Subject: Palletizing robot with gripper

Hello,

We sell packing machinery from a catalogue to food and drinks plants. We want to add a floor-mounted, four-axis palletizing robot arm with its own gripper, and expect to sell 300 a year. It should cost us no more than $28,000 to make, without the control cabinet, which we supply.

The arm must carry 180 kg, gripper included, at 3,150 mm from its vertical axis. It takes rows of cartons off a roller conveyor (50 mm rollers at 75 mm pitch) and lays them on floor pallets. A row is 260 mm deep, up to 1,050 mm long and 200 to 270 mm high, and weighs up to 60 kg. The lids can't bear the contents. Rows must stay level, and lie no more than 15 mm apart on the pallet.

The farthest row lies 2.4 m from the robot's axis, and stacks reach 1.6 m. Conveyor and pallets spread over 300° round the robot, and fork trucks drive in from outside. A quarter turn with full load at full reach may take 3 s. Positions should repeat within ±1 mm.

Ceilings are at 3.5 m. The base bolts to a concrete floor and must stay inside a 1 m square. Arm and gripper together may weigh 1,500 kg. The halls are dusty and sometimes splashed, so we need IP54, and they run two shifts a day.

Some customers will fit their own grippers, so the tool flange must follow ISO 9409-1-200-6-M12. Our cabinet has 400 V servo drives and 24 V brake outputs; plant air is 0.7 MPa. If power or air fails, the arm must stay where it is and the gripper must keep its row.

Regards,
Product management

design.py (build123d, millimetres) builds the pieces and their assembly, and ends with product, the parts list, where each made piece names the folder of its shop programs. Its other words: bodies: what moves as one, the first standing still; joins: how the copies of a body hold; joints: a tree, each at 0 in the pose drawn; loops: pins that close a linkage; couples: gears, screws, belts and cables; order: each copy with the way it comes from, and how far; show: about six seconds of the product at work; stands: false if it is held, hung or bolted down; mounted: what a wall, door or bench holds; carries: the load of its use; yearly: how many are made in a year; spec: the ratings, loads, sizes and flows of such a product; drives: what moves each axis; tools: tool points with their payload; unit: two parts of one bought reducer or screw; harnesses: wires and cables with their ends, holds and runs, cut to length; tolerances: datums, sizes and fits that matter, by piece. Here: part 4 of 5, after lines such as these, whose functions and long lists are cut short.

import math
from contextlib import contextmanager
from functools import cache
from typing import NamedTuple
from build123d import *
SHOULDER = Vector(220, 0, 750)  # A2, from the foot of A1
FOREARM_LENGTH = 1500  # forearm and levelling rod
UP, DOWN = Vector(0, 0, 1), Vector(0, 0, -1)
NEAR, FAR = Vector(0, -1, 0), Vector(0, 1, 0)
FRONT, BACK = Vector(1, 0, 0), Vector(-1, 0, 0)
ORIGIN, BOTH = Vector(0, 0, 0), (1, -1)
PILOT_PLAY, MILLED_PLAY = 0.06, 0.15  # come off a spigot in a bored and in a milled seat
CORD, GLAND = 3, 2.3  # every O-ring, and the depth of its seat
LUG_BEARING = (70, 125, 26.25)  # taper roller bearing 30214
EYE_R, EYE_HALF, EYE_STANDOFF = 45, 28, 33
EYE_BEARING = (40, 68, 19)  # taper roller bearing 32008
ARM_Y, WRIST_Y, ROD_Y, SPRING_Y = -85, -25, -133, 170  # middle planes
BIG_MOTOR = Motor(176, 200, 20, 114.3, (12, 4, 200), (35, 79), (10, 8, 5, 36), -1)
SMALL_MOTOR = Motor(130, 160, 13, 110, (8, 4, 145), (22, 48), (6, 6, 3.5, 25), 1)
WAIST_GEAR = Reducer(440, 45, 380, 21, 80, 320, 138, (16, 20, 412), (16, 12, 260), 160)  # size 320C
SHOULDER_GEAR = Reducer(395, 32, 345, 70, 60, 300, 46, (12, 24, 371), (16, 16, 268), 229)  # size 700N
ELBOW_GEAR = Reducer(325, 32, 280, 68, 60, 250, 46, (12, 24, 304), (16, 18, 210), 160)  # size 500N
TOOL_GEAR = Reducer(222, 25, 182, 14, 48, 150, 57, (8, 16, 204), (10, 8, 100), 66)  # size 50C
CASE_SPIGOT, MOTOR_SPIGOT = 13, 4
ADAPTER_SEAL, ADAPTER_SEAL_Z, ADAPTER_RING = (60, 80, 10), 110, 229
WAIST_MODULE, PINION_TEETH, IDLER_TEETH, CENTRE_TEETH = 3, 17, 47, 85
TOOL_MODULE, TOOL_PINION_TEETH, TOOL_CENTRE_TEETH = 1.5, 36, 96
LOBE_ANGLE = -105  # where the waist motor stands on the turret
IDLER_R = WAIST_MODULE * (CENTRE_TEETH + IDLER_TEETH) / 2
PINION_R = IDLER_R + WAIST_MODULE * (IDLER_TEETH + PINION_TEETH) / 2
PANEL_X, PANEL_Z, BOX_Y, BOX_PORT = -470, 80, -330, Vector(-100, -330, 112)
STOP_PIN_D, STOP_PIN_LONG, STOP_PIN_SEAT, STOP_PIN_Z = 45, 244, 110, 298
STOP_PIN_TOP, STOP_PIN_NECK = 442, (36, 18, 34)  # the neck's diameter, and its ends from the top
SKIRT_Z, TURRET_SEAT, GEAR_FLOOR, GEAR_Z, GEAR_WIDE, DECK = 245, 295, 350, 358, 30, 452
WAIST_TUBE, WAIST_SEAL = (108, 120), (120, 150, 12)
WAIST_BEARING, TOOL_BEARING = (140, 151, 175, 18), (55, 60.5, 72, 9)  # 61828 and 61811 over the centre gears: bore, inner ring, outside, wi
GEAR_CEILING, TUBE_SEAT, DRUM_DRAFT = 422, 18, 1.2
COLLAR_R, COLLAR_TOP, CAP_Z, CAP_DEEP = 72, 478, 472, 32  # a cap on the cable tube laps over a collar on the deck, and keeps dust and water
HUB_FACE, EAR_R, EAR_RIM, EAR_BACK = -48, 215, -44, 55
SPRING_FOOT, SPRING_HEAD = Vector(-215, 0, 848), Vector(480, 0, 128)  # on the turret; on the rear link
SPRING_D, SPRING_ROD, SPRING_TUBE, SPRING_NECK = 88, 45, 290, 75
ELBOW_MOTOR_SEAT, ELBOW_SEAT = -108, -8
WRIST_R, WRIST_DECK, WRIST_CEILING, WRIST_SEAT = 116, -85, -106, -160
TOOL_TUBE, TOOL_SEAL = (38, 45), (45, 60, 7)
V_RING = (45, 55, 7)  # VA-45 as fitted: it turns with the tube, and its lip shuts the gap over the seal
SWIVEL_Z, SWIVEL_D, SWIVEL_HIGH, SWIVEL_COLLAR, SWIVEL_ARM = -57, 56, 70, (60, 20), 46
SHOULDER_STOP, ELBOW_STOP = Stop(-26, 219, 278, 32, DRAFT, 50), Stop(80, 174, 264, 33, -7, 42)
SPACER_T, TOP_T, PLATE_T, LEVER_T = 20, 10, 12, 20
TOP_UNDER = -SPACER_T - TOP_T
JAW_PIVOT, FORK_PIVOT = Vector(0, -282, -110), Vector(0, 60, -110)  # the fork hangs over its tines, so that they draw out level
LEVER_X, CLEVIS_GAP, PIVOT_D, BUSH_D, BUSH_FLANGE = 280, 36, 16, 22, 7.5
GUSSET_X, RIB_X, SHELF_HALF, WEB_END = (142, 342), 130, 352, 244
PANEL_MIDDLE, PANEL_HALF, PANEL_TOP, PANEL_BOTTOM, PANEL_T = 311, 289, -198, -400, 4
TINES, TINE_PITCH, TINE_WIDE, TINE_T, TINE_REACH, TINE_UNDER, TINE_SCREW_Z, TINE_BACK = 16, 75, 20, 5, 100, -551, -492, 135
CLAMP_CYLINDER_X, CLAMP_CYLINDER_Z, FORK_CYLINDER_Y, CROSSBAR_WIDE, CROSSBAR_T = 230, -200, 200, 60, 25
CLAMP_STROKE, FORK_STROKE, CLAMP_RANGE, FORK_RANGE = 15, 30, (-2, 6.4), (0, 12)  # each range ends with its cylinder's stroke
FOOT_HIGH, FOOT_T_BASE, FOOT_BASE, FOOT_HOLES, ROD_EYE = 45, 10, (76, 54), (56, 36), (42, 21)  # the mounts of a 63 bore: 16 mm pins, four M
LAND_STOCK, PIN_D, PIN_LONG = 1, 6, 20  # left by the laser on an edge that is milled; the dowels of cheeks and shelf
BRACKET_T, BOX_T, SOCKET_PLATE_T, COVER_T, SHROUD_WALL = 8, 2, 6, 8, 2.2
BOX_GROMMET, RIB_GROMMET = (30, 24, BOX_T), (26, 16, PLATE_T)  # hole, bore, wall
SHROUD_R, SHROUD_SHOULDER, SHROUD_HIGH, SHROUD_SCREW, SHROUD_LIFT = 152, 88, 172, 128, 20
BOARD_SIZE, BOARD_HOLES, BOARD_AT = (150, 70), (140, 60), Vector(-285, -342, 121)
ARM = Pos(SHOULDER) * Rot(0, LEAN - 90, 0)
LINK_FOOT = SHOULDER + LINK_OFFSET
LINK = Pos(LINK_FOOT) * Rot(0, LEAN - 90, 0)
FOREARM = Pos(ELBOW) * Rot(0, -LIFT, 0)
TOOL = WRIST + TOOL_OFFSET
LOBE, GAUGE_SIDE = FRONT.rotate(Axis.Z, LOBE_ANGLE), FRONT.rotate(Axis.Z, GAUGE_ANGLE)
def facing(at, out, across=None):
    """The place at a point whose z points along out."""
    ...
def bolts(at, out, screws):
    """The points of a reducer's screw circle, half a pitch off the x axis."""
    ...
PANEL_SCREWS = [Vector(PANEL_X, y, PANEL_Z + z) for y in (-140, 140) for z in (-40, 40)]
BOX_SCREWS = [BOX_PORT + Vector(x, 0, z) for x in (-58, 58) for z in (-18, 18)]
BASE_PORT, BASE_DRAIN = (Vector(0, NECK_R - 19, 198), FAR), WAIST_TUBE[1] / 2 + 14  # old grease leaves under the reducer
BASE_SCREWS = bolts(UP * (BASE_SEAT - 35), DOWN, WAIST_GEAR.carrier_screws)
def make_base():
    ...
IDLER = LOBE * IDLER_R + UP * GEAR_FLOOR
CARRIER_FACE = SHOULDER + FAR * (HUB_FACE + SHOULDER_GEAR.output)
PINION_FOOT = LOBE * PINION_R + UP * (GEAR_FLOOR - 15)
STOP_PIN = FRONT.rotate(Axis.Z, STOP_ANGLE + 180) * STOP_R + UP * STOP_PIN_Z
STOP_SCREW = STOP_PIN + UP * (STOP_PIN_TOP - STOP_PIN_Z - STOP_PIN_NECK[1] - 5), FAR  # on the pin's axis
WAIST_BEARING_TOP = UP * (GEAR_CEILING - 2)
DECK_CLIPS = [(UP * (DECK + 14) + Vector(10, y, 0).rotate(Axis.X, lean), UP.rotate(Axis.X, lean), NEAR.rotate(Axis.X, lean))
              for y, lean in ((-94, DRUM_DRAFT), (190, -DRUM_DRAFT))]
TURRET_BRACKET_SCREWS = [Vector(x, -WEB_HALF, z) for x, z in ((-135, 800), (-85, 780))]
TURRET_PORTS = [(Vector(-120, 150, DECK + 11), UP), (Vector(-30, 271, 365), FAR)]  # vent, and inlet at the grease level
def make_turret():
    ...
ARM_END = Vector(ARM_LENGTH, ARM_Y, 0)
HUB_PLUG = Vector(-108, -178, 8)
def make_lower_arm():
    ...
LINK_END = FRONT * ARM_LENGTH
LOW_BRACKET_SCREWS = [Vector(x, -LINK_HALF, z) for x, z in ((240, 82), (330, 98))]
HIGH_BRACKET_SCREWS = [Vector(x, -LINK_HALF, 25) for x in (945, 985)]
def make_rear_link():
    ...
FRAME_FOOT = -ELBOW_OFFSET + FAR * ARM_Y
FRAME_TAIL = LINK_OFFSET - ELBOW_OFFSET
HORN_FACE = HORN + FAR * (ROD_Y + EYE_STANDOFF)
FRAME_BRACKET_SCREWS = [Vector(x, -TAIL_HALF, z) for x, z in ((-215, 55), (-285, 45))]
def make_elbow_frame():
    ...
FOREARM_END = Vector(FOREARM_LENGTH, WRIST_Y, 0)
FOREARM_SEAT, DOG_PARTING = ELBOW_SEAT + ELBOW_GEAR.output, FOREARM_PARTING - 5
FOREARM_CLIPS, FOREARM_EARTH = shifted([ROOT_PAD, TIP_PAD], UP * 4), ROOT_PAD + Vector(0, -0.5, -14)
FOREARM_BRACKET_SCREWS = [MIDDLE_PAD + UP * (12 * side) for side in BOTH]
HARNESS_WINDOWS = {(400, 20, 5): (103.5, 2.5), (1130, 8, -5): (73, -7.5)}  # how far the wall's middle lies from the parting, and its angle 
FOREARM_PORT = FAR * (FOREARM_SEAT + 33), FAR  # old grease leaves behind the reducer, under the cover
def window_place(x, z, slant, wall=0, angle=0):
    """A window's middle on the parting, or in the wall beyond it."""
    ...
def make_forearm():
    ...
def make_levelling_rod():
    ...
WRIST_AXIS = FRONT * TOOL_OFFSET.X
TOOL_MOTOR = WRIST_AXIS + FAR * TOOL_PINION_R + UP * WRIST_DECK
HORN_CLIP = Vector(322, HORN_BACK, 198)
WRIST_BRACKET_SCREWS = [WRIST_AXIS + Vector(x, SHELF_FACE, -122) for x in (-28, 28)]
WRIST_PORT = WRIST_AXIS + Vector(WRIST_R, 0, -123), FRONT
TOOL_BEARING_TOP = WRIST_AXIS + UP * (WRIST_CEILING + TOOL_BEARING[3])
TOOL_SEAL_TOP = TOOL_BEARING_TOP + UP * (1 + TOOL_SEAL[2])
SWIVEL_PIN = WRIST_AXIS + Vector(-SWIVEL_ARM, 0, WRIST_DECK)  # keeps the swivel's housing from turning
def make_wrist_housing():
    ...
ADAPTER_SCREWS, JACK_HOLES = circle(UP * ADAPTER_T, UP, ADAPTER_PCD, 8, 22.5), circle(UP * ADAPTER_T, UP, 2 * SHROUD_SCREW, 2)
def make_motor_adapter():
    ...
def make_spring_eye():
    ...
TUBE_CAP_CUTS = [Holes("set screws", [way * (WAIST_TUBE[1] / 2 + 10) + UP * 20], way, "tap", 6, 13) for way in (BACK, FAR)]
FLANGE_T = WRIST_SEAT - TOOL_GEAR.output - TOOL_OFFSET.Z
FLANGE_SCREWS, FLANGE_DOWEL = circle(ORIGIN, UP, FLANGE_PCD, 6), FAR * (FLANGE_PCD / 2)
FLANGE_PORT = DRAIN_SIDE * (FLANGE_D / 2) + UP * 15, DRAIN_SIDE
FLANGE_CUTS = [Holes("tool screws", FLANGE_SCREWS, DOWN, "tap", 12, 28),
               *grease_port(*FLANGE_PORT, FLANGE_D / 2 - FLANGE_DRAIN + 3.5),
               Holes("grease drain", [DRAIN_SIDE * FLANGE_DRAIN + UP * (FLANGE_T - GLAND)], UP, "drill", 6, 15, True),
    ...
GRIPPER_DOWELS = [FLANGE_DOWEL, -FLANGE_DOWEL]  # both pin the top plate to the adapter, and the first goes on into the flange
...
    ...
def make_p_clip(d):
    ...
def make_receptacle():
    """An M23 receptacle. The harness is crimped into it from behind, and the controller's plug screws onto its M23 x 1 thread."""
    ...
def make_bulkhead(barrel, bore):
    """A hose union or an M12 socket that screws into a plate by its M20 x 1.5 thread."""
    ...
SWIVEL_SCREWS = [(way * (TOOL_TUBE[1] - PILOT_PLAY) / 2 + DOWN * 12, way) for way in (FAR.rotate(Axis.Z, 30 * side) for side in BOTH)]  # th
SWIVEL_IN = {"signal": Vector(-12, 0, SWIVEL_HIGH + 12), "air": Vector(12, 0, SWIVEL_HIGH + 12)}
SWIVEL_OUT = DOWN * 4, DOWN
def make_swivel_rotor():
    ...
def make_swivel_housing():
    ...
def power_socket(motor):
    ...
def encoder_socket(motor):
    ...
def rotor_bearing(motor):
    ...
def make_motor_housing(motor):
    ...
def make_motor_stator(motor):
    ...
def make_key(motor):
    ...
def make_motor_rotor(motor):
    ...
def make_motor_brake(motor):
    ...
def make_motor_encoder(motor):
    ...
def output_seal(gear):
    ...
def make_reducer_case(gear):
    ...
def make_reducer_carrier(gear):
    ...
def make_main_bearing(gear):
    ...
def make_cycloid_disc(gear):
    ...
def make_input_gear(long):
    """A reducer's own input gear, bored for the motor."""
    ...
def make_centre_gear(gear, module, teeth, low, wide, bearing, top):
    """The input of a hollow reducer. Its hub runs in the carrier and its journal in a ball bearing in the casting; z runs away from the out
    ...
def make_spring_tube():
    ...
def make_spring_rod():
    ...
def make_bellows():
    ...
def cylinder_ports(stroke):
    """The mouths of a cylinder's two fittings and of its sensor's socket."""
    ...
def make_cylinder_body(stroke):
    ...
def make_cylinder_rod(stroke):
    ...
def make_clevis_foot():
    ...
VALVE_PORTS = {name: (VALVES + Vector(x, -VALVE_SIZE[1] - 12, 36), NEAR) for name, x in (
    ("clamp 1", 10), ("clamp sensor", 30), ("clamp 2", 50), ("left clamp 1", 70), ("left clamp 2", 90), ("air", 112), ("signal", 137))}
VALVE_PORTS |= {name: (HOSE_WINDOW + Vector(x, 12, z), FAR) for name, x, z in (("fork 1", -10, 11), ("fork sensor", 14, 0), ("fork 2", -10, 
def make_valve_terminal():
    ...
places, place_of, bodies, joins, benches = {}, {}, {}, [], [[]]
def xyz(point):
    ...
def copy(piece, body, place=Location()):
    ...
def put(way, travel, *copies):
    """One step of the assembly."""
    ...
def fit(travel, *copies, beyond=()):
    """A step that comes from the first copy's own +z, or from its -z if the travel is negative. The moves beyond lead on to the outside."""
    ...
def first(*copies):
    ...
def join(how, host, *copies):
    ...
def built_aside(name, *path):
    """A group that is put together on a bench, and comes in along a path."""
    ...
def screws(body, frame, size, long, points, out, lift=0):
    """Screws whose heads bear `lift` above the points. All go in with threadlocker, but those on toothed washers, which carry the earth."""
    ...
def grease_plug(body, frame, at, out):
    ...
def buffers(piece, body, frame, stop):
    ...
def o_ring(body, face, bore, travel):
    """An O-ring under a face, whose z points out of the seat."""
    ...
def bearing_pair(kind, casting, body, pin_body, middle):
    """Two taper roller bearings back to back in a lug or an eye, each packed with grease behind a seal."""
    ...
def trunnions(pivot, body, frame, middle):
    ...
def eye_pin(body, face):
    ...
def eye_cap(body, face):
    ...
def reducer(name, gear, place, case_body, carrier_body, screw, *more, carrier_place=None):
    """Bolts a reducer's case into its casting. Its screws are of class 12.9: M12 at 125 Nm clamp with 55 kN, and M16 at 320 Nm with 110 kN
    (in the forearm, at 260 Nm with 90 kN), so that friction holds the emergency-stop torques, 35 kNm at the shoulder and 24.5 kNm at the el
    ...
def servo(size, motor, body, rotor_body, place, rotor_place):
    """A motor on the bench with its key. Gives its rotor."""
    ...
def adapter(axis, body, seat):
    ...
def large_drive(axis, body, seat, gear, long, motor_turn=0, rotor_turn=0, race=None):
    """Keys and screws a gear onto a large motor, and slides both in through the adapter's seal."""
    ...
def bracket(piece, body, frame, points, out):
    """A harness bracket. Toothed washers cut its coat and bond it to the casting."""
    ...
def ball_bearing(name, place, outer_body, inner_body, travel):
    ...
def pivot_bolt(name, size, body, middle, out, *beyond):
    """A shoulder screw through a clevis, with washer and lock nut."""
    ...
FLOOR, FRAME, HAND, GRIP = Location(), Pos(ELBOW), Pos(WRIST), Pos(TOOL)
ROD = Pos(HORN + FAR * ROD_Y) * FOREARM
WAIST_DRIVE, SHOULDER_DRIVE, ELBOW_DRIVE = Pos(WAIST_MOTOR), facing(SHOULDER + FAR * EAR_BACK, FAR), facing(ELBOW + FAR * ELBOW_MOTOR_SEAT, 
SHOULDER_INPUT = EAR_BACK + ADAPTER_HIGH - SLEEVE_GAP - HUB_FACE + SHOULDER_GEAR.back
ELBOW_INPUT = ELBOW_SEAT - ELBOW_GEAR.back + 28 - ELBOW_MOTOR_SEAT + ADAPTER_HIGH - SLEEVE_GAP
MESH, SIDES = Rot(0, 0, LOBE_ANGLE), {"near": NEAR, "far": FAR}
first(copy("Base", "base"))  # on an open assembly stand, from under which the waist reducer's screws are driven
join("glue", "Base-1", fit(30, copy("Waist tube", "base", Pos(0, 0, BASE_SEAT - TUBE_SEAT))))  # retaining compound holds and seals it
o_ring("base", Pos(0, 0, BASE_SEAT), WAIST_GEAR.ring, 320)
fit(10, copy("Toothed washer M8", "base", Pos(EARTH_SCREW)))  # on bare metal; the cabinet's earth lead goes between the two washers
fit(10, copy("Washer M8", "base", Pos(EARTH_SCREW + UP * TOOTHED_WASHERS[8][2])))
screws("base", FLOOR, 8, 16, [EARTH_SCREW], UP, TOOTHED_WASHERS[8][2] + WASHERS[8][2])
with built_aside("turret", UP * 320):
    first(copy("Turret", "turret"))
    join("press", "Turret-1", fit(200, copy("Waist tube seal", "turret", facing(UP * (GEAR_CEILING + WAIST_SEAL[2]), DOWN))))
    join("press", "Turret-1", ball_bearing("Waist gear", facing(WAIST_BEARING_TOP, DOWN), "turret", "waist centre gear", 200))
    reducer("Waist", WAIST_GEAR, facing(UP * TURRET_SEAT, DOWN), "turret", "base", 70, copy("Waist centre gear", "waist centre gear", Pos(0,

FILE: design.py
screws("base", FLOOR, 16, 60, BASE_SCREWS, DOWN)
grease_plug("base", FLOOR, *BASE_PORT)
fit(CAP_DEEP + 3, copy("Tube cap", "base", Pos(0, 0, CAP_Z)), beyond=[BACK * 380])
for hole in TUBE_CAP_CUTS:
    fit(15, copy("Set screw", "base", facing(hole.points[0] + UP * CAP_Z - hole.out * MILLED_PLAY / 2, hole.out)))
join("press", "Turret-1", fit(140, copy("Pinion bearing outer ring", "turret", Pos(PINION_FOOT))))
join("press", "Turret-1", fit(150, copy("Idler pin", "turret", Pos(IDLER + DOWN * IDLER_PIN.outside[0][1]))))
IDLER_SEAT = Pos(IDLER.X, IDLER.Y, GEAR_Z) * MESH
with built_aside("idler", UP * (GEAR_WIDE + 1), LOBE * (PINION_R - IDLER_R), UP * 100):
    first(copy("Idler gear", "idler", IDLER_SEAT))
    join("press", "Idler gear-1", ball_bearing("Idler", IDLER_SEAT, "idler", "turret", -20))
    fit(25, copy("Idler spacer", "turret", IDLER_SEAT * Pos(0, 0, IDLER_BEARING[3])))
    join("press", "Idler gear-1", ball_bearing("Idler", IDLER_SEAT * Pos(0, 0, GEAR_WIDE - IDLER_BEARING[3]), "idler", "turret", 20))
fit(100, copy("Washer M8", "turret", IDLER_SEAT * Pos(0, 0, GEAR_WIDE)))
screws("turret", IDLER_SEAT, 8, 16, [UP * GEAR_WIDE], UP, WASHERS[8][2])
for port in TURRET_PORTS:
    grease_plug("turret", FLOOR, *port)
bracket("Turret bracket", "turret", FLOOR, TURRET_BRACKET_SCREWS, NEAR)
adapter("waist", "turret", WAIST_DRIVE)
fit(15, *(copy("Shroud post", "turret", WAIST_DRIVE * Pos(p)) for p in JACK_HOLES))
fit(160, copy("Motor shroud", "turret", WAIST_DRIVE * Pos(0, 0, SHROUD_LIFT)))
fit(10, *(copy("Washer M6", "turret", WAIST_DRIVE * Pos(p + UP * SHROUD_LIFT)) for p in SHROUD_CUTS[0].points))
screws("turret", WAIST_DRIVE, 6, 12, SHROUD_CUTS[0].points, UP, SHROUD_LIFT + WASHERS[6][2])
large_drive("waist", "turret", WAIST_DRIVE, "Waist pinion", PINION_LONG, 180, LOBE_ANGLE, "Pinion bearing inner ring")

# ---------------------------------------------------------------- shoulder and lower parallelogram
o_ring("turret", facing(CARRIER_FACE, NEAR), SHOULDER_GEAR.ring, 70)
with built_aside("lower arm", NEAR * 70):
    first(copy("Lower arm", "lower arm", ARM))
    reducer("Shoulder", SHOULDER_GEAR, ARM * facing(FAR * HUB_FACE, FAR), "lower arm", "turret", 50, carrier_place=facing(SHOULDER + FAR * HUB_FACE, FAR))
    grease_plug("lower arm", ARM, HUB_PLUG, NEAR)
    buffers("Stop buffer", "lower arm", ARM, SHOULDER_STOP)
screws("turret", FLOOR, 16, 50, bolts(SHOULDER + FAR * (EAR_BACK - 17), FAR, SHOULDER_GEAR.carrier_screws), FAR)
adapter("shoulder", "turret", SHOULDER_DRIVE)
large_drive("shoulder", "turret", SHOULDER_DRIVE, "Shoulder input gear", SHOULDER_INPUT, -90)
bearing_pair("Pivot", "Turret-1", "turret", "rear link", Pos(LINK_FOOT))
put(LINK.x_axis.direction, 200, copy("Rear link", "rear link", LINK))
trunnions("link", "rear link", LINK, ORIGIN)
with built_aside("elbow frame", UP * 200):
    first(copy("Elbow frame", "elbow frame", FRAME))
    bearing_pair("Pivot", "Elbow frame-1", "elbow frame", "lower arm", FRAME * Pos(FRAME_FOOT))
    bearing_pair("Pivot", "Elbow frame-1", "elbow frame", "rear link", FRAME * Pos(FRAME_TAIL))
trunnions("frame", "lower arm", ARM, ARM_END)
trunnions("tail", "rear link", LINK, LINK_END)
bracket("Low bracket", "rear link", LINK, LOW_BRACKET_SCREWS, NEAR)
bracket("High bracket", "rear link", LINK, HIGH_BRACKET_SCREWS, NEAR)

# ---------------------------------------------------------------- elbow and forearm
reducer("Elbow", ELBOW_GEAR, FRAME * facing(FAR * ELBOW_SEAT, FAR), "elbow frame", "forearm", 50, carrier_place=FOREARM * facing(FAR * ELBOW_SEAT, FAR))
with built_aside("forearm", FAR * 80):
    first(copy("Forearm", "forearm", FOREARM))
    o_ring("forearm", FOREARM * facing(FAR * FOREARM_SEAT, NEAR), ELBOW_GEAR.ring, 20)
    grease_plug("forearm", FOREARM, *FOREARM_PORT)
    buffers("Elbow stop buffer", "forearm", FOREARM, ELBOW_STOP)
FOREARM_SCREWS = bolts(FAR * (FOREARM_SEAT + 27), FAR, ELBOW_GEAR.carrier_screws)
fit(130, *(copy("Washer M16", "forearm", FOREARM * facing(p, FAR)) for p in FOREARM_SCREWS))
screws("forearm", FOREARM, 16, 50, FOREARM_SCREWS, FAR, WASHERS[16][2])
adapter("elbow", "elbow frame", ELBOW_DRIVE)
large_drive("elbow", "elbow frame", ELBOW_DRIVE, "Elbow input gear", ELBOW_INPUT)

# ---------------------------------------------------------------- wrist and tool axis
bearing_pair("Pivot", "Forearm-1", "forearm", "wrist", FOREARM * Pos(FOREARM_END))
put(FRONT, 200, copy("Wrist housing", "wrist", HAND))
trunnions("wrist", "wrist", HAND, FAR * WRIST_Y)
join("press", "Wrist housing-1", fit(80, copy("Tool tube seal", "wrist", HAND * facing(TOOL_SEAL_TOP, DOWN))),
     ball_bearing("Tool gear", HAND * facing(TOOL_BEARING_TOP, DOWN), "wrist", "tool centre gear", 80))
reducer("Tool", TOOL_GEAR, HAND * facing(WRIST_AXIS + UP * WRIST_SEAT, DOWN), "wrist", "flange", 40, copy("Tool centre gear", "tool centre gear", HAND * Pos(WRIST_AXIS + UP * WRIST_SEAT)))
with built_aside("flange", DOWN * 170):
    join("glue", first(copy("Tool flange", "flange", GRIP)), fit(30, copy("Tool tube", "flange", GRIP * Pos(0, 0, FLANGE_T - TUBE_SEAT))))  # retaining compound
    o_ring("flange", GRIP * Pos(0, 0, FLANGE_T), TOOL_GEAR.ring, 170)
    grease_plug("flange", GRIP, *FLANGE_PORT)
screws("flange", GRIP, 10, 30, FLANGE_CUTS[-1].points, DOWN)
fit(40, copy("V-ring", "flange", HAND * Pos(WRIST_AXIS + UP * WRIST_DECK)))
join("press", "Wrist housing-1", fit(20, copy("Swivel pin", "wrist", HAND * Pos(SWIVEL_PIN + DOWN * 12))))
SWIVEL = HAND * Pos(WRIST_AXIS + UP * SWIVEL_Z)
fit(40, copy("Swivel rotor", "flange", SWIVEL), copy("Swivel housing", "wrist", SWIVEL))
for at, out in SWIVEL_SCREWS:
    fit(15, copy("Swivel screw", "flange", SWIVEL * facing(at + out * 8, out)))
TOOL_DRIVE = HAND * Pos(TOOL_MOTOR)
o_ring("wrist", TOOL_DRIVE * Pos(0, 0, -MOTOR_SPIGOT), SMALL_MOTOR.pilot - 2 * CORD, 70)
with built_aside("tool motor", UP * 70):
    shaft = TOOL_DRIVE * Rot(0, 0, 180 / TOOL_PINION_TEETH)
    servo("Small", SMALL_MOTOR, "wrist", "tool rotor", TOOL_DRIVE, shaft)
    fit(-50, copy("Tool pinion", "tool rotor", shaft * Pos(0, 0, -SMALL_MOTOR.shaft[1])))
    fit(15, copy("Set screw", "tool rotor", place_of["Tool pinion-1"] * facing(TOOL_PINION_CUTS[0].points[0], FAR)))
screws("wrist", TOOL_DRIVE, 8, 25, bolts(UP * SMALL_MOTOR.flange, UP, SMALL_MOTOR.screws), UP)
grease_plug("wrist", HAND, *WRIST_PORT)

# ---------------------------------------------------------------- levelling rod and gas springs
horns = {"elbow frame": FRAME * facing(HORN_FACE, NEAR), "wrist": HAND * facing(HORN_FACE, NEAR)}
for horn in horns.items():
    eye_pin(*horn)
with built_aside("levelling rod", NEAR * 70):
    first(copy("Levelling rod", "levelling rod", ROD))
    for body, x in zip(horns, (0, FOREARM_LENGTH)):
        bearing_pair("Eye", "Levelling rod-1", "levelling rod", body, ROD * Pos(x, 0, 0))
for horn in horns.items():
    eye_cap(*horn)

SPRING_TOP = (LINK * Pos(SPRING_HEAD)).position
SPRING_WAY = (SPRING_TOP - SPRING_FOOT).normalized()
for side, out in SIDES.items():  # the springs go on empty, and are charged once their caps are tight
    ends = [("turret", f"{side} spring rod", SPRING_FOOT, SPRING_WAY), ("rear link", f"{side} spring tube", SPRING_TOP, -SPRING_WAY)]
    bosses = [(body, facing(at + out * (SPRING_Y - EYE_STANDOFF), out)) for body, _, at, _ in ends]
    eyes = [facing(at + out * SPRING_Y, way, FAR.cross(way)) for _, _, at, way in ends]
    for face in bosses:
        eye_pin(*face)
    with built_aside(f"{side} spring", out * 70):
        low, high = (eye * Pos(0, 0, SPRING_NECK) for eye in eyes)
        first(copy("Gas spring tube", ends[1][1], high), copy("Gas spring rod", ends[0][1], low), copy("Gas spring bellows", ends[0][1], low))
        for (pin_body, body, *_), eye in zip(ends, eyes):
            bearing_pair("Eye", fit(-25, copy("Spring eye", body, eye)), body, pin_body, eye)
    for face in bosses:
        eye_cap(*face)


# ---------------------------------------------------------------- gripper
def dowels(host, body, points):
    """Dowels that keep a setting. Their holes are reamed through both pieces once the screws are tight, and are listed with each piece"""
    pins = [copy("Setting dowel", body, GRIP * Pos(p + UP * (TOP_T - PIN_LONG))) for p in points]
    fit(PIN_LONG + 5, *pins)
    join("press", host, *pins)

with built_aside("gripper frame", DOWN * 40):
    first(copy("Top plate", "flange", GRIP))
    put(DOWN, 30, copy("Fixed jaw", "flange", GRIP), copy("Frame web", "flange", GRIP), *(copy("Clevis cheek", "flange", GRIP * place) for place in CHEEK_PLACES))
    put(DOWN, 100, *(copy("Frame rib", "flange", GRIP * Pos(i * RIB_X, 0, 0)) for i in BOTH))
    screws("flange", GRIP, 6, 25, TOP_SCREWS, UP, TOP_T)  # tightened with a ground bar through the four cheeks of each hinge; the levers are set on it likewise
    dowels("Top plate-1", "flange", CHEEK_DOWELS)
    screws("flange", GRIP, 6, 25, either_side(RIB_END_SCREWS, RIB_X), FAR, PLATE_T)
    join("glue", "Fixed jaw-1", put(NEAR, 20, copy("Jaw lining", "flange", GRIP)))
    fit(20, *(copy("Lining screw", "flange", GRIP * facing(p, NEAR)) for p in LINING_SCREWS))  # their heads key the lining, and lie below its face
    fit(25, copy("Rib grommet", "flange", GRIP * facing(RIB_PORT + FRONT * (RIB_X + PLATE_T / 2), FRONT)))
    fit(20, copy("Gripper adapter", "flange", GRIP * Pos(0, 0, -SPACER_T)))
    # Adapter and plate are bolted into a jig that centres on the spigot, and both dowel holes are reamed through the two. They are listed with each piece
    for dowel, at in zip(("Flange dowel", "Plate dowel"), GRIPPER_DOWELS):  # m6 in H7, both drawn at the nominal size
        join("press", "Gripper adapter-1", fit(40, copy(dowel, "flange", GRIP * Pos(at + UP * (TOP_UNDER + 2)))))
screws("flange", GRIP, 12, 50, FLANGE_SCREWS, DOWN, -TOP_UNDER)


def clevis_foot(body, at, out, screw):
    """Screws a foot on, and gives the middle of its pin."""
    fit(20, copy("Clevis foot", body, GRIP * facing(at, out)))
    screws(body, GRIP, 8, screw, foot_screws(out, at), out, FOOT_T_BASE)
    return TOOL + at + out * FOOT_HIGH


def levers(name, body, pivot, way):
    for x in (LEVER_X, -LEVER_X):
        lever = put(way, 20, copy(name, body, GRIP * Pos(pivot + FRONT * x)))
        join("press", lever, *(fit(-15, copy("Lever bush", body, place_of[lever] * facing(out * (LEVER_T / 2 + BUSH_FLANGE), -out))) for out in (FRONT, BACK)))


def hang(pivot, *beyond):
    """Pins a jaw's levers between their cheeks."""
    for out in (FRONT, BACK):
        pivot_bolt("Lever pin", LEVER_PIN, "flange", GRIP * Pos(pivot + out * LEVER_X), out, *beyond)


def cylinder(name, piece, way, out, *beyond):
    """Pins a cylinder between its two feet."""
    jaw, (rear, front) = CYLINDERS[name][0], CYLINDER_PINS[name]
    put(way, 80, copy(f"{piece} body", f"{name} cylinder", facing(rear, front - rear, FRONT)), copy(f"{piece} rod", f"{name} piston", facing(front, front - rear, FRONT)))
    pivot_bolt("Foot pin", FOOT_PIN, "flange", Pos(rear), out, *beyond)
    pivot_bolt("Foot pin", FOOT_PIN, jaw, Pos(front), out)


CYLINDERS = {"clamp": ("clamp", CLAMP_STROKE), "left clamp": ("clamp", CLAMP_STROKE), "fork": ("fork", FORK_STROKE)}  # what each moves, and its stroke
CYLINDER_PINS = {name: [clevis_foot("flange", at, out, 20)] for name, at, out in zip(CYLINDERS, (*CLAMP_FEET[0], FORK_FEET[0]), (NEAR, NEAR, DOWN))}
with built_aside("clamp jaw", DOWN * 120):
    first(copy("Jaw plate", "clamp", GRIP))
    put(FAR, 20, *(copy("Tread panel", "clamp", GRIP * Pos(i * PANEL_MIDDLE, 0, 0)) for i in BOTH))
    screws("clamp", GRIP, 6, 16, TREAD_SCREWS, FAR, PANEL_T)
    put(NEAR, 20, copy("Jaw ledge", "clamp", GRIP))
    screws("clamp", GRIP, 5, 30, either_side(LEDGE_SCREWS, PANEL_MIDDLE), FAR, PLATE_T + PANEL_T)
    levers("Jaw lever", "clamp", JAW_PIVOT, NEAR)
    screws("clamp", GRIP, 8, 30, either_side(JAW_LEVER_SCREWS[:1], LEVER_X), FAR, PLATE_T)
    screws("clamp", GRIP, 8, 35, either_side(JAW_LEVER_SCREWS[1:], LEVER_X), FAR, PLATE_T + PANEL_T)
    put(NEAR, 20, *(copy("Gusset", "clamp", GRIP * Pos(i * x, 0, 0)) for x in GUSSET_X for i in BOTH))
    gusset_screws = [p + FAR * (PLATE_T + PANEL_T) for x in GUSSET_X for p in either_side([GUSSET_BACK_SCREW], x)]
    fit(10, *(copy("Washer M6", "clamp", GRIP * facing(p, FAR)) for p in gusset_screws))
    screws("clamp", GRIP, 6, 30, gusset_screws, FAR, WASHERS[6][2])
    put(FAR, 100, copy("Jaw shelf", "clamp", GRIP))
    screws("clamp", GRIP, 6, 25, SHELF_SCREWS, UP, TOP_T)
    dowels("Jaw shelf-1", "clamp", SHELF_DOWELS)
    for name, at in zip(CYLINDERS, CLAMP_FEET[1]):
        put(FAR, 20, copy("Foot packer", "clamp", GRIP * Pos(at.X, 0, 0)))
        CYLINDER_PINS[name].append(clevis_foot("clamp", at, FAR, 25))
hang(JAW_PIVOT)
with built_aside("fork", FAR * 120, DOWN * 100, FAR * 150):
    first(copy("Tine bar", "fork", GRIP))
    levers("Fork lever", "fork", FORK_PIVOT, FAR)
    screws("fork", GRIP, 8, 35, either_side(BAR_SCREWS, LEVER_X), NEAR, LEVER_T)
    put(UP, 20, copy("Crossbar", "fork", GRIP))
    screws("fork", GRIP, 8, 40, either_side(CROSSBAR_SCREWS, LEVER_X), UP, CROSSBAR_T)
    put(NEAR, 20, *(copy("Tine", "fork", GRIP * Pos(p.X, 0, 0)) for p in TINE_SCREWS))
    screws("fork", GRIP, 8, 20, TINE_SCREWS, NEAR, TINE_T)
    CYLINDER_PINS["fork"].append(clevis_foot("fork", FORK_FEET[1], UP, 25))
hang(FORK_PIVOT, NEAR * 80, DOWN * 500)
for name, out in zip(CYLINDERS, (FRONT, BACK)):
    cylinder(name, "Air cylinder", DOWN, out, DOWN * 100, NEAR * 80, DOWN * 300)
cylinder("fork", "Fork cylinder", FAR, FRONT)
put(NEAR, 20, copy("Valve terminal", "flange", GRIP))
screws("flange", GRIP, 6, 55, VALVE_SCREWS, NEAR, VALVE_SIZE[1])

# ---------------------------------------------------------------- brackets, battery box and covers
fit(-STOP_PIN_LONG - 25, copy("Stop pin", "turret", facing((STOP_PIN.X, STOP_PIN.Y, STOP_PIN_TOP), DOWN)))  # greased
fit(30, copy("Stop pin screw", "turret", facing(*STOP_SCREW) * Pos(0, 0, STOP_PIN_NECK[0] / 2 + 25)))
bracket("Frame bracket", "elbow frame", FRAME, FRAME_BRACKET_SCREWS, NEAR)
bracket("Wrist bracket", "wrist", HAND, WRIST_BRACKET_SCREWS, FAR)
fit(25, *(copy(piece, "wrist", HAND * facing(at, FRONT)) for piece, at in zip(("Tool socket", "Air bulkhead"), TOOL_SOCKETS)))
with built_aside("battery box", NEAR * 30):
    first(copy("Battery box", "base"))
    join("press", "Battery box-1", *(fit(-15, copy("Board post", "base", facing(p, NEAR))) for p in BOARD_POSTS),
         *(fit(10, copy("Clinch nut", "base", facing(p + DOWN * 2 * BOX_T, DOWN))) for p in LID_SCREWS))
screws("base", FLOOR, 6, 12, BOX_SCREWS, NEAR, BOX_T)
fit(15, copy("Box grommet", "base", facing(BOX_PORT + NEAR * BOX_T, NEAR)))
fit(130, copy("Battery board", "base", facing(BOARD_AT, NEAR)))
screws("base", FLOOR, 3, 6, BOARD_POSTS, NEAR, BOARD_POST[2] + 1.6)

holds, studs = {}, {}


def clip(name, d, body, frame, at, out, loop, *beyond):
    """A P-clip whose loop lies toward `loop` from its screw."""
    place = frame * facing(at, out, -loop)
    holds[name] = {"by": fit(10, copy(f"P-clip {d}", body, place), beyond=beyond), "at": xyz((place * Pos(clip_eye(d))).position), "along": xyz(place.y_axis.direction)}
    screws(body, frame, 6, 10, [at], out, CLIP_LEG)


def earth_stud(name, body, frame, at, out, lead):
    """A screw that presses an earth wire's ring onto a toothed washer; the wire leaves toward `lead`."""
    fit(10, copy("Toothed washer M6", body, frame * facing(at, out)))
    place = frame * facing(at + out * TOOTHED_WASHERS[6][2], out, lead)
    studs[name] = {"on": fit(15, copy("Screw M6x10", body, place)), "by": "ring M6", "at": xyz(place.position), "out": xyz(place.x_axis.direction), "row": xyz(place.z_axis.direction)}


clip("turret", 24, "turret", FLOOR, TURRET_CLIPS[0], FAR, DOWN)
clip("deck", 12, "turret", FLOOR, *DECK_CLIPS[0])
clip("neck", 12, "turret", FLOOR, *DECK_CLIPS[1])
clip("tail", 30, "turret", FLOOR, TURRET_CLIPS[1], FAR, DOWN)
clip("low", 30, "rear link", LINK, LOW_CLIP, FAR, DOWN)
clip("high", 30, "rear link", LINK, HIGH_CLIP, FAR, DOWN.rotate(Axis.Y, -35))
clip("frame", 30, "elbow frame", FRAME, FRAME_CLIPS[0], UP, NEAR)
clip("barrel", 16, "elbow frame", FRAME, FRAME_CLIPS[1], UP, FRONT.rotate(Axis.Z, -20))
put(FAR, 20, copy("Hub cover", "forearm", FOREARM))
screws("forearm", FOREARM, 6, 20, COVER_SCREWS, FAR)
clip("hub", 16, "forearm", FOREARM, COVER_CLIP, FAR, UP)
for spot, wall in HARNESS_WINDOWS.items():
    put(FAR, 30, copy("Window grommet", "forearm", FOREARM * window_place(*spot, *wall)))
with built_aside("forearm bracket", FAR * 110):
    first(copy("Forearm bracket", "forearm", FOREARM))
    fit(15, copy("Clip post", "forearm", FOREARM * facing(INNER_POST, NEAR)))
screws("forearm", FOREARM, 6, 20, FOREARM_BRACKET_SCREWS, FAR, BRACKET_T)
clip("root", 27, "forearm", FOREARM, FOREARM_CLIPS[0], FAR, UP)
clip("inside", 27, "forearm", FOREARM, INNER_POST + NEAR * SHROUD_POST[1], NEAR, DOWN, UP * 12, NEAR * 250)
clip("forearm", 27, "forearm", FOREARM, FOREARM_CLIPS[1], FAR, UP)
earth_stud("forearm earth", "forearm", FOREARM, FOREARM_EARTH, FAR, BACK)
earth_stud("link earth", "rear link", LINK, LINK_EARTH, FAR, BACK)
clip("wrist", 16, "wrist", HAND, WRIST_CLIP, FAR, UP)
clip("horn", 15, "wrist", HAND, HORN_CLIP, FAR, DOWN)
clip("plate", 16, "flange", GRIP, PLATE_CLIP, DOWN, FAR)
with built_aside("socket plate", BACK * 350):
    first(copy("Socket plate", "base"))
    fit(25, *(copy("Bulkhead socket", "base", facing(p, BACK)) for p in SOCKETS[:-1]), copy("Air bulkhead", "base", facing(SOCKETS[-1], BACK)))
    screws("base", FLOOR, 3, 8, SOCKET_SCREWS, BACK, SOCKET_FLANGE[1])
    put(FRONT, 20, copy("Base bracket", "base"))
    screws("base", FLOOR, 8, 16, BASE_BRACKET_SCREWS, BACK, SOCKET_PLATE_T)
    clip("base", 24, "base", FLOOR, BASE_CLIP, UP, NEAR)
    for name, at in zip(("link bond", "forearm bond"), BOND_SCREWS):
        earth_stud(name, "base", FLOOR, at, FRONT, DOWN)
fit(10, *(copy("Toothed washer M6", "base", facing(p + BACK * SOCKET_PLATE_T, BACK)) for p in PANEL_SCREWS))  # they cut the coat, and bond the plate to the base
screws("base", FLOOR, 6, 16, PANEL_SCREWS, BACK, SOCKET_PLATE_T + TOOTHED_WASHERS[6][2])
put(NEAR, 130, copy("Box lid", "base"))
screws("base", FLOOR, 4, 8, LID_SCREWS, UP)


# ================================================================ wiring
# The controller stands in a cabinet of its own (3 x 400 V, 17 kVA); its cables end at the socket plate.
# Motor rail: 3 x 0 to 400 V, one servo drive an axis, through X1 to X4. A1 to A3 take up to 23 A (70 A peak) on 4 mm2, A4 takes 5 A (15 A peak) on 1 mm2.
# The large motors are wound for 1.5 Nm/A: at their axes' top speed, 3,880 rpm, their back-EMF is 352 V.
# Brake rail: 24 V from each drive's brake output, 1.1 A (A4: 0.7 A), on a pair of its own that shares the motor's plug.
# Encoder rail: 5 V, 0.12 A from each drive through X5, beside an RS-485 pair that carries the winding's temperature too. The board's three cells give 3.6 V, 0.25 mA,
# through J1 to J4 to keep the turn counts, on a third pair that enters the cable behind X5. One screen covers all three pairs, from the shell of X5 to the shell of the encoder's plug.
# Tool rail: 24 V, 0.5 A through X6, two screened cables, the wrist's X8 and the swivel to the valve terminal: four solenoid outputs, and inputs for two cylinder sensors and the pressure switch.
# Air: 0.7 MPa through X7, the wrist's X9 and the swivel. With no output the clamp grips; CLAMP_VENT alone lets it hang slack, and with CLAMP_OPEN it opens.
# Earth: each motor's frame, and through it turret, elbow frame and wrist, by its green-yellow wire; rear link and forearm, which carry the harness, by wires of their own;
# the base by its own M8 screw; socket plate and brackets by toothed washers. Fuses and breakers for all rails are in the cabinet.
# Stop: the buttons on cabinet and pendant and the fence gate open both safe-torque-off channels and the brake rail. The fork's valve stays as it is and the terminal keeps its air, so the gripper holds.
# Twist: 450 mm of the harness lie along A1 and take 380 degrees a metre. So the phases are loose fine-stranded wires, which bear 1,100, and all signals run in thin screened cables, which bear 418.
def plug(on, by, at, out):
    """A harness end at a socket of a bought unit, given in that unit's coordinates."""
    place = place_of[on] * facing(at, out)
    return {"on": on, "by": by, "at": xyz(place.position), "out": xyz(place.z_axis.direction)}


def receptacle(plate, socket, by):
    """A harness end that is crimped into a socket on a plate."""
    return plug(socket, by, *SOCKET_BACK) | {"on": plate, "drawn": socket, "fitted_in_place": True}


def way(frame, *points):
    return [xyz((frame * Pos(p)).position) for p in points]


def singles(size, start, end, nets, amps, colours, first_pin=1):
    return [[net, f"{start}.{pin}", f"{end}.{pin}", f"{size} mm2 PTFE flex 600 V {colour}", a] for pin, (net, colour, a) in enumerate(zip(nets, colours, amps), first_pin)]


def cable(kind, start, end, nets, amps, colours=None):
    """A cable that joins like pins; `colours` gives each pin's core."""
    pins = (colours or dict(enumerate(DIN_47100, 1))).items()
    return {"kind": kind, "from": start, "to": end, "cores": [[net, str(pin), str(pin), colour, a] for net, (pin, colour), a in zip(nets, pins, amps)]}


DIN_47100 = ["white", "brown", "green", "yellow", "grey", "pink", "blue", "red", "black", "violet"]
SENSOR_PINS = {1: "brown", 3: "blue", 4: "black"}  # a three-pole M8 plug, IEC 60947-5-2: supply, 0 V, signal
BATTERY_NETS = ["VBAT", "GND"]
TOOL_NETS = ["+24V", "0V", "CLAMP_AT", "FORK_AT", "AIR_OK", "CLAMP_OPEN", "CLAMP_VENT", "FORK_OPEN", "FORK_SHUT"]
TOOL_AMPS, MOTOR_AMPS, SUPPLY_HOSE = [0.5, 0.5, *[0.1] * 7], {1: 15, 2: 23, 3: 21, 4: 5}, {"kind": "PU hose 8 mm", "d": 8}  # each motor at its axis' rated torque
CYLINDER_HOSE = {"kind": "PU hose 6 mm", "d": 6}
MOTORS = {1: ("Large", 1, BIG_MOTOR), 2: ("Large", 2, BIG_MOTOR), 3: ("Large", 3, BIG_MOTOR), 4: ("Small", 1, SMALL_MOTOR)}
ends = {"X5": receptacle("Socket plate-1", "Bulkhead socket-5", "M23 17"), "X6": receptacle("Socket plate-1", "Bulkhead socket-6", "M23 9"),
        "X7": plug("Air bulkhead-2", "fitting", *SOCKET_BACK),
        "X8": receptacle("Wrist bracket-1", "Tool socket-1", "M12 12"), "X9": plug("Air bulkhead-1", "fitting", *SOCKET_BACK),
        "jackets": {"by": "strip", "at": xyz(SOCKETS[4] + FRONT * 55), "along": xyz(FRONT)}, **studs}
wires = [["PE", f"{link} bond.1", f"{link} earth.1", f"{size} mm2 PTFE flex 600 V green-yellow", 0] for link, size in (("link", 4), ("forearm", 2.5))]
tool_cores = cable("", "X6", "X8", TOOL_NETS, TOOL_AMPS)["cores"]
cables = [SUPPLY_HOSE | {"from": "X7", "to": "X9"},
          *({"kind": f"{pairs}x2x0.25 screened robot cable", "from": "X6", "to": "X8", "cores": cores} for pairs, cores in ((3, tool_cores[:5]), (2, tool_cores[5:])))]
for axis, (size, number, motor) in MOTORS.items():
    large, marked, amps = motor is BIG_MOTOR, {"keyed": f"sleeve marked A{axis}"}, MOTOR_AMPS[axis]
    ends |= {f"X{axis}": receptacle("Socket plate-1", f"Bulkhead socket-{axis}", "M23 6") | {"keyed": f"insert coding {axis}"},
             f"J{axis}": {"board": "Battery board-1", "ref": f"J{axis}"} | marked,
             f"M{axis}": plug(f"{size} motor housing-{number}", "M23 6", power_socket(motor), FRONT * motor.side) | marked,
             f"E{axis}": plug(f"{size} motor encoder-{number}", "M17 6", encoder_socket(motor), FRONT * motor.side) | marked}
    wires += singles(4 if large else 1, f"X{axis}", f"M{axis}", [f"U{axis}", f"V{axis}", "PE", f"W{axis}"], [amps, amps, 0, amps], ["brown", "black", "green-yellow", "grey"])
    wires += singles(0.5, f"X{axis}", f"M{axis}", [f"BRAKE{axis}", f"BRAKE{axis}_0V"], [1.1 if large else 0.7] * 2, ["red", "blue"], 5)
    nets, loads = [*BATTERY_NETS, f"+5V_{axis}", f"0V_{axis}", f"SD{axis}_P", f"SD{axis}_N"], (0.01, 0.01, 0.12, 0.12, 0.02, 0.02)
    starts = [f"J{axis}.1", f"J{axis}.2", *(f"X5.{4 * axis - 3 + k}" for k in range(4))]
    cores = [[net, str(6 * axis - 6 + pin), str(pin), colour, a] for pin, (net, colour, a) in enumerate(zip(nets, DIN_47100, loads), 1)]
    wires += [[net, start, f"jackets.{core}", f"0.25 mm2 PTFE flex {colour}", a] for start, (net, core, _, colour, a) in zip(starts, cores)]
    cables.append({"kind": "3x2x0.25 screened robot cable", "from": "jackets", "to": f"E{axis}", "cores": cores})
tool_holds = {"horn": holds.pop("horn")}
gripper_holds = {"plate": holds.pop("plate"), "rib": {"by": "Rib grommet-1", "at": xyz(TOOL + RIB_PORT + FRONT * RIB_X), "along": xyz(FRONT)}}
holds["box"] = {"at": xyz(BOX_PORT + NEAR * 16), "along": xyz(FAR)}
runs = [
    *({"via": [f"X{k}", 320 if k in MOTORS else 335, "base"], "cover": "sleeve"} for k in (*MOTORS, 6)),
    ["X5", 42, "jackets"],
    {"via": ["jackets", 295, "base"], "cover": "sleeve"},
    *([f"{link} bond", 400, "base"] for link in ("link", "forearm")),
    ["X7", 345, "base"],
    *({"via": [f"J{k}", 195, [-180, -395, 118], "box"], "cover": "twisted"} for k in MOTORS),
    {"via": ["box", 505, [-104, -255, 100], [-200, -130, 70], [-330, -105, 40], "jackets"], "cover": "sleeve"},
    {"via": ["base", 845, [-35, 0, 68], [0, 0, 140], [0, 0, 590], [-30, -8, 652], "turret"], "cover": "sleeve"},
    {"via": ["turret", 495, [-235, -75, 590], [-170, -110, 490], "deck"], "cover": "sleeve"},
    {"via": ["deck", 530, [110, -200, 500], [150, -320, 620], "M1"], "cover": "sleeve"},
    {"via": ["deck", 575, [100, -200, 520], [130, -300, 720], "E1"], "cover": "sleeve"},
    {"via": ["turret", 525, [-235, 70, 590], [-160, 160, 495], "neck"], "cover": "sleeve"},
    {"via": ["neck", 495, [200, 215, 485], [310, 315, 530], "M2"], "cover": "sleeve"},
    {"via": ["neck", 535, [190, 235, 495], [285, 395, 560], "E2"], "cover": "sleeve"},
    {"via": ["turret", 98, "tail"], "cover": "sleeve"},
    {"via": ["tail", 950, [-450, -30, 680], [-570, -50, 830], "low"], "cover": "conduit 23"},
    {"via": ["low", 870, "high"], "cover": "conduit 23"},
    ["high", 135, "link earth"],
    {"via": ["high", 840, *way(FRAME, (-690, -55, 50), (-560, -30, 190)), "frame"], "cover": "conduit 23"},
    {"via": ["frame", 520, *way(FRAME, (-225, -90, 190), (-235, -260, 160)), "M3"], "cover": "sleeve"},
    {"via": ["frame", 625, *way(FRAME, (-250, -80, 185), (-250, -330, 120)), "E3"], "cover": "sleeve"},
    {"via": ["frame", 175, "barrel"], "cover": "sleeve"},
    {"via": ["barrel", 600, *way(FRAME, (-230, 230, 120), (-230, 290, -10)), "hub"], "cover": "sleeve"},
    {"via": ["hub", 280, "root"], "cover": "sleeve"},
    ["hub", 280, "forearm earth"],
    {"via": ["root", 615, *way(FOREARM, (340, 211, 16), (408, 186, 20), (480, 150, 22), (680, 75, 20)), "inside"], "cover": "conduit 20"},
    {"via": ["inside", 535, *way(FOREARM, (1000, 60, 14), (1136, 83, 8), (1220, 94, 6)), "forearm"], "cover": "conduit 20"},
    {"via": ["forearm", 450, *way(HAND, (0, 150, -20)), "wrist"], "cover": "sleeve"},
    {"via": ["wrist", 410, *way(HAND, (320, 215, -48), (450, 215, -55)), "M4"], "cover": "sleeve"},
    {"via": ["wrist", 395, *way(HAND, (300, 230, -30), (410, 215, 60)), "E4"], "cover": "sleeve"},
    {"via": ["wrist", 160, "X8"], "cover": "sleeve"},
    ["wrist", 145, "X9"]]

harnesses = [
    {"name": "Arm", "after": "@socket plate", "ends": ends, "holds": holds, "runs": runs, "wires": wires, "cables": cables},
    {"name": "Tool", "holds": tool_holds,
     "ends": {"P8": plug("Tool socket-1", "M12 12", *SOCKET_MOUTH), "P9": plug("Air bulkhead-1", "fitting", *SOCKET_MOUTH),
              "signal": plug("Swivel housing-1", "M12 12", SWIVEL_IN["signal"], UP), "air": plug("Swivel housing-1", "fitting", SWIVEL_IN["air"], UP)},
     "runs": [["P8", 490, *way(HAND, (440, 150, -80), (400, 50, 90)), "horn"], ["P9", 470, *way(HAND, (410, 150, -60), (388, 55, 85)), "horn"],
              ["horn", 180, *way(HAND, (258, -30, 155)), "signal"], ["horn", 205, *way(HAND, (272, -25, 145)), "air"]],
     "cables": [cable("9x0.25 screened robot cable", "P8", "signal", TOOL_NETS, TOOL_AMPS), SUPPLY_HOSE | {"from": "P9", "to": "air"}]},
    {"name": "Gripper", "holds": gripper_holds,
     "ends": {"lead": plug("Swivel rotor-1", "lead", *SWIVEL_OUT),
              "signal": plug("Valve terminal-1", "M12 12", *VALVE_PORTS["signal"]) | {"fitted_in_place": True}, "air": plug("Valve terminal-1", "fitting", *VALVE_PORTS["air"]),
              **{f"a{k}": plug("Valve terminal-1", "fitting", *VALVE_PORTS[f"left clamp {k}"]) for k in (1, 2)},
              **{f"b{k}": plug("Air cylinder body-2", "fitting", port, FRONT) for k, port in zip((1, 2), cylinder_ports(CLAMP_STROKE))}},
     "runs": [{"via": ["lead", 390, *way(GRIP, ORIGIN, (30, -28, -72)), "rib"], "cover": "sleeve"}, ["rib", 165, "plate"],
              *(["plate", long, end] for end, long in (("signal", 300), ("air", 295), ("a1", 260), ("a2", 275))), ["rib", 365, "b1"], ["rib", 360, "b2"]],
     "cables": [cable("9x0.25 robot cable", "lead", "signal", TOOL_NETS, TOOL_AMPS), SUPPLY_HOSE | {"from": "lead", "to": "air"},
                *(CYLINDER_HOSE | {"from": f"a{k}", "to": f"b{k}"} for k in (1, 2))]}]
for jaw, barrel, lengths, points in (("clamp", "Air cylinder body-1", (150, 200, 130), []), ("fork", "Fork cylinder body-1", (420, 425, 395), [(310, 225, -130)])):
    hose, marked = CYLINDER_HOSE | {"from": "a", "to": "b"}, {"keyed": f"sleeve marked {jaw}"}
    sensor = cable("3x0.25 robot cable", "a", "b", ["+24V", "0V", f"{jaw.upper()}_AT"], [0.02] * 3, SENSOR_PINS)
    for line, by, port, lead, long in zip((f"{jaw} 1", f"{jaw} 2", f"{jaw} sensor"), ("fitting", "fitting", "M8 3"), cylinder_ports(CYLINDERS[jaw][1]), (hose, hose, sensor), lengths):
        harnesses.append({"name": line.capitalize(), "runs": [["a", long, *way(GRIP, *points), "b"]], "cables": [lead],
                          "ends": {"a": plug("Valve terminal-1", by, *VALVE_PORTS[line]) | marked, "b": plug(barrel, by, port, FRONT)}})


# ================================================================ assembly
def placed(name, piece):
    return [place * piece for place in places[name]]


if __name__ == "__main__":
    assembly = Compound(children=[
        *placed("Base", make_base()),  # Base
        *placed("Waist tube", make_waist_tube()),  # Waist tube
        *placed("Tube cap", make_tube_cap()),  # Tube cap
        *placed("O-ring 160", make_o_ring(160)),  # O-ring 160
        *placed("Washer M8", make_plain_ring(*WASHERS[8])),  # Washer M8
        *placed("Toothed washer M8", make_toothed_washer(*TOOTHED_WASHERS[8])),  # Toothed washer M8
        *placed("Toothed washer M6", make_toothed_washer(*TOOTHED_WASHERS[6])),  # Toothed washer M6
        *placed("Stop buffer", make_buffer(SHOULDER_STOP)),  # Stop buffer
        *placed("Elbow stop buffer", make_buffer(ELBOW_STOP)),  # Elbow stop buffer
        *placed("Turret", make_turret()),  # Turret
        *placed("Waist tube seal", make_lip_seal(*WAIST_SEAL)),  # Waist tube seal
        *placed("Waist gear bearing outer ring", make_outer_ring(*WAIST_BEARING)),  # Waist gear bearing outer ring
        *placed("Waist gear bearing inner ring", make_inner_ring(*WAIST_BEARING)),  # Waist gear bearing inner ring
        *placed("Stop pin", make_stop_pin()),  # Stop pin
        *placed("Stop pin screw", make_set_screw(10, 25)),  # Stop pin screw
        *placed("Waist centre gear", make_centre_gear(WAIST_GEAR, WAIST_MODULE, CENTRE_TEETH, GEAR_Z - TURRET_SEAT, GEAR_WIDE, WAIST_BEARING, WAIST_BEARING_TOP.Z - TURRET_SEAT)),  # Waist centre gear
        *placed("O-ring 374", make_o_ring(374)),  # O-ring 374
        *placed("Waist reducer case", make_reducer_case(WAIST_GEAR)),  # Waist reducer case
        *placed("Waist reducer carrier", make_reducer_carrier(WAIST_GEAR)),  # Waist reducer carrier
        *placed("Waist main bearing", make_main_bearing(WAIST_GEAR)),  # Waist main bearing
        *placed("Waist cycloid disc", make_cycloid_disc(WAIST_GEAR)),  # Waist cycloid disc
        *placed("Waist output seal", make_lip_seal(*output_seal(WAIST_GEAR))),  # Waist output seal
        *placed("Pinion bearing outer ring", make_roller_ring(*PINION_BEARING)),  # Pinion bearing outer ring
        *placed("Pinion bearing inner ring", make_plain_ring(*PINION_BEARING[:2], PINION_BEARING[3])),  # Pinion bearing inner ring
        *placed("Idler pin", make_idler_pin()),  # Idler pin
        *placed("Idler gear", make_idler_gear()),  # Idler gear
        *placed("Idler bearing outer ring", make_outer_ring(*IDLER_BEARING)),  # Idler bearing outer ring
        *placed("Idler bearing inner ring", make_inner_ring(*IDLER_BEARING)),  # Idler bearing inner ring
        *placed("Idler spacer", make_idler_spacer()),  # Idler spacer
        *placed("Grease plug", make_grease_plug()),  # Grease plug
        *placed("Turret bracket", make_turret_bracket()),  # Turret bracket
        *placed("Motor adapter", make_motor_adapter()),  # Motor adapter
        *placed("O-ring 229", make_o_ring(229)),  # O-ring 229
        *placed("Input seal", make_lip_seal(*ADAPTER_SEAL)),  # Input seal
        *placed("Shroud post", make_standoff(*SHROUD_POST)),  # Shroud post
        *placed("Motor shroud", make_motor_shroud()),  # Motor shroud
        *placed("Washer M6", make_plain_ring(*WASHERS[6])),  # Washer M6
        *placed("Large motor rotor", make_motor_rotor(BIG_MOTOR)),  # Large motor rotor
        *placed("Large motor housing", make_motor_housing(BIG_MOTOR)),  # Large motor housing
        *placed("Large motor stator", make_motor_stator(BIG_MOTOR)),  # Large motor stator
        *placed("Large motor brake", make_motor_brake(BIG_MOTOR)),  # Large motor brake
        *placed("Large motor encoder", make_motor_encoder(BIG_MOTOR)),  # Large motor encoder
        *placed("Large motor bearing", make_plain_ring(*rotor_bearing(BIG_MOTOR))),  # Large motor bearing
        *placed("Large key", make_key(BIG_MOTOR)),  # Large key
        *placed("Waist pinion", make_waist_pinion()),  # Waist pinion
        *placed("Sealing washer", make_plain_ring(*SEALING_WASHER)),  # Sealing washer
        *placed("Lower arm", make_lower_arm()),  # Lower arm
        *placed("O-ring 339", make_o_ring(339)),  # O-ring 339
        *placed("Shoulder reducer case", make_reducer_case(SHOULDER_GEAR)),  # Shoulder reducer case
        *placed("Shoulder reducer carrier", make_reducer_carrier(SHOULDER_GEAR)),  # Shoulder reducer carrier
        *placed("Shoulder main bearing", make_main_bearing(SHOULDER_GEAR)),  # Shoulder main bearing
        *placed("Shoulder cycloid disc", make_cycloid_disc(SHOULDER_GEAR)),  # Shoulder cycloid disc
        *placed("Shoulder output seal", make_lip_seal(*output_seal(SHOULDER_GEAR))),  # Shoulder output seal
        *placed("Shoulder input gear", make_input_gear(SHOULDER_INPUT)),  # Shoulder input gear
        *placed("Pivot bearing cup", make_bearing_cup(*LUG_BEARING)),  # Pivot bearing cup
        *placed("Pivot bearing cone", make_bearing_cone(*LUG_BEARING)),  # Pivot bearing cone
        *placed("Pivot seal", make_lip_seal(*PIVOT_SEAL)),  # Pivot seal
        *placed("Rear link", make_rear_link()),  # Rear link
        *placed("Trunnion", make_trunnion()),  # Trunnion
        *placed("Pivot shim", make_plain_ring(*PIVOT_SHIM)),  # Pivot shim
        *placed("Far trunnion", make_far_trunnion()),  # Far trunnion
        *placed("Elbow frame", make_elbow_frame()),  # Elbow frame
        *placed("Low bracket", make_low_bracket()),  # Low bracket
        *placed("High bracket", make_high_bracket()),  # High bracket
        *placed("O-ring 274", make_o_ring(274)),  # O-ring 274
        *placed("Elbow reducer case", make_reducer_case(ELBOW_GEAR)),  # Elbow reducer case
        *placed("Elbow reducer carrier", make_reducer_carrier(ELBOW_GEAR)),  # Elbow reducer carrier
        *placed("Elbow main bearing", make_main_bearing(ELBOW_GEAR)),  # Elbow main bearing
        *placed("Elbow cycloid disc", make_cycloid_disc(ELBOW_GEAR)),  # Elbow cycloid disc
        *placed("Elbow output seal", make_lip_seal(*output_seal(ELBOW_GEAR))),  # Elbow output seal
        *placed("Forearm", make_forearm()),  # Forearm
        *placed("Washer M16", make_plain_ring(*WASHERS[16])),  # Washer M16
        *placed("Elbow input gear", make_input_gear(ELBOW_INPUT)),  # Elbow input gear
        *placed("Wrist housing", make_wrist_housing()),  # Wrist housing
        *placed("Tool tube seal", make_lip_seal(*TOOL_SEAL)),  # Tool tube seal
        *placed("Tool gear bearing outer ring", make_outer_ring(*TOOL_BEARING)),  # Tool gear bearing outer ring
        *placed("Tool gear bearing inner ring", make_inner_ring(*TOOL_BEARING)),  # Tool gear bearing inner ring
        *placed("Tool centre gear", make_centre_gear(TOOL_GEAR, TOOL_MODULE, TOOL_CENTRE_TEETH, TOOL_MESH, TOOL_PINION.outside[0][1], TOOL_BEARING, TOOL_BEARING_TOP.Z - WRIST_SEAT)),  # Tool centre gear
        *placed("O-ring 176", make_o_ring(176)),  # O-ring 176
        *placed("Tool reducer case", make_reducer_case(TOOL_GEAR)),  # Tool reducer case
        *placed("Tool reducer carrier", make_reducer_carrier(TOOL_GEAR)),  # Tool reducer carrier
        *placed("Tool main bearing", make_main_bearing(TOOL_GEAR)),  # Tool main bearing
        *placed("Tool cycloid disc", make_cycloid_disc(TOOL_GEAR)),  # Tool cycloid disc
        *placed("Tool output seal", make_lip_seal(*output_seal(TOOL_GEAR))),  # Tool output seal
        *placed("Tool flange", make_tool_flange()),  # Tool flange
        *placed("Tool tube", make_tool_tube()),  # Tool tube
        *placed("V-ring", make_v_ring(*V_RING)),  # V-ring
        *placed("Swivel pin", make_dowel(8, 60)),  # Swivel pin
        *placed("Swivel rotor", make_swivel_rotor()),  # Swivel rotor
        *placed("Swivel housing", make_swivel_housing()),  # Swivel housing
        *placed("Swivel screw", make_set_screw(6, 8)),  # Swivel screw
        *placed("O-ring 66", make_o_ring(66)),  # O-ring 66
        *placed("O-ring 104", make_o_ring(104)),  # O-ring 104
        *placed("Small motor rotor", make_motor_rotor(SMALL_MOTOR)),  # Small motor rotor
        *placed("Small motor housing", make_motor_housing(SMALL_MOTOR)),  # Small motor housing
        *placed("Small motor stator", make_motor_stator(SMALL_MOTOR)),  # Small motor stator
        *placed("Small motor brake", make_motor_brake(SMALL_MOTOR)),  # Small motor brake
        *placed("Small motor encoder", make_motor_encoder(SMALL_MOTOR)),  # Small motor encoder
        *placed("Small motor bearing", make_plain_ring(*rotor_bearing(SMALL_MOTOR))),  # Small motor bearing
        *placed("Small key", make_key(SMALL_MOTOR)),  # Small key
        *placed("Tool pinion", make_tool_pinion()),  # Tool pinion
        *placed("Set screw", make_set_screw(6, 10)),  # Set screw
        *placed("Eye pin", make_eye_pin()),  # Eye pin
        *placed("Levelling rod", make_levelling_rod()),  # Levelling rod
        *placed("Eye bearing cup", make_bearing_cup(*EYE_BEARING)),  # Eye bearing cup
        *placed("Eye bearing cone", make_bearing_cone(*EYE_BEARING)),  # Eye bearing cone
        *placed("Eye seal", make_lip_seal(*ROD_END_SEAL)),  # Eye seal
        *placed("Eye shim", make_plain_ring(*EYE_SHIM)),  # Eye shim
        *placed("Eye cap", make_eye_cap()),  # Eye cap
        *placed("Gas spring tube", make_spring_tube()),  # Gas spring tube
        *placed("Gas spring rod", make_spring_rod()),  # Gas spring rod
        *placed("Gas spring bellows", make_bellows()),  # Gas spring bellows
        *placed("Spring eye", make_spring_eye()),  # Spring eye
        *placed("Top plate", make_top_plate()),  # Top plate
        *placed("Fixed jaw", make_fixed_jaw()),  # Fixed jaw
        *placed("Frame web", make_frame_web()),  # Frame web
        *placed("Clevis cheek", make_clevis_cheek()),  # Clevis cheek
        *placed("Frame rib", make_frame_rib()),  # Frame rib
        *placed("Jaw lining", make_jaw_lining()),  # Jaw lining
        *placed("Lining screw", make_button_screw(6, 12)),  # Lining screw
        *placed("Valve terminal", make_valve_terminal()),  # Valve terminal
        *placed("Rib grommet", make_grommet(*RIB_GROMMET)),  # Rib grommet
        *placed("Gripper adapter", make_gripper_adapter()),  # Gripper adapter
        *placed("Flange dowel", make_dowel(12, 40)),  # Flange dowel
        *placed("Plate dowel", make_dowel(12, 24)),  # Plate dowel
        *placed("Clevis foot", make_clevis_foot()),  # Clevis foot
        *placed("Jaw plate", make_jaw_plate()),  # Jaw plate
        *placed("Tread panel", make_tread_panel()),  # Tread panel
        *placed("Jaw ledge", make_jaw_ledge()),  # Jaw ledge
        *placed("Jaw lever", make_jaw_lever()),  # Jaw lever
        *placed("Lever bush", make_lever_bush()),  # Lever bush
        *placed("Gusset", make_gusset()),  # Gusset
        *placed("Jaw shelf", make_jaw_shelf()),  # Jaw shelf
        *placed("Lever pin", make_shoulder_screw(*LEVER_PIN)),  # Lever pin
        *placed("Washer M12", make_plain_ring(*WASHERS[12])),  # Washer M12
        *placed("Lock nut M12", make_lock_nut(12)),  # Lock nut M12
        *placed("Air cylinder body", make_cylinder_body(CLAMP_STROKE)),  # Air cylinder body
        *placed("Air cylinder rod", make_cylinder_rod(CLAMP_STROKE)),  # Air cylinder rod
        *placed("Fork cylinder body", make_cylinder_body(FORK_STROKE)),  # Fork cylinder body
        *placed("Fork cylinder rod", make_cylinder_rod(FORK_STROKE)),  # Fork cylinder rod
        *placed("Foot packer", make_foot_packer()),  # Foot packer
        *placed("Setting dowel", make_dowel(PIN_D, PIN_LONG)),  # Setting dowel
        *placed("Foot pin", make_shoulder_screw(*FOOT_PIN)),  # Foot pin
        *placed("Tine bar", make_tine_bar()),  # Tine bar
        *placed("Fork lever", make_fork_lever()),  # Fork lever
        *placed("Crossbar", make_crossbar()),  # Crossbar
        *placed("Tine", make_tine()),  # Tine
        *placed("Frame bracket", make_frame_bracket()),  # Frame bracket
        *placed("Wrist bracket", make_wrist_bracket()),  # Wrist bracket
        *placed("Battery box", make_battery_box()),  # Battery box
        *placed("Board post", make_plain_ring(*BOARD_POST)),  # Board post
        *placed("Clinch nut", make_clinch_nut(*CLINCH_NUT)),  # Clinch nut
        *placed("Box grommet", make_box_grommet()),  # Box grommet
        *placed("Battery board", make_battery_board()),  # Battery board
        *placed("P-clip 12", make_p_clip(12)),  # P-clip 12
        *placed("P-clip 24", make_p_clip(24)),  # P-clip 24
        *placed("P-clip 27", make_p_clip(27)),  # P-clip 27
        *placed("P-clip 30", make_p_clip(30)),  # P-clip 30
        *placed("Hub cover", make_hub_cover()),  # Hub cover
        *placed("Forearm bracket", make_forearm_bracket()),  # Forearm bracket
        *placed("Clip post", make_standoff(*SHROUD_POST)),  # Clip post
        *placed("Window grommet", make_window_grommet()),  # Window grommet
        *placed("P-clip 15", make_p_clip(15)),  # P-clip 15
        *placed("P-clip 16", make_p_clip(16)),  # P-clip 16
        *placed("Socket plate", make_socket_plate()),  # Socket plate
        *placed("Base bracket", make_base_bracket()),  # Base bracket
        *placed("Bulkhead socket", make_receptacle()),  # Bulkhead socket
        *placed("Air bulkhead", make_bulkhead(16, 0)),  # Air bulkhead
        *placed("Tool socket", make_bulkhead(16, 12)),  # Tool socket
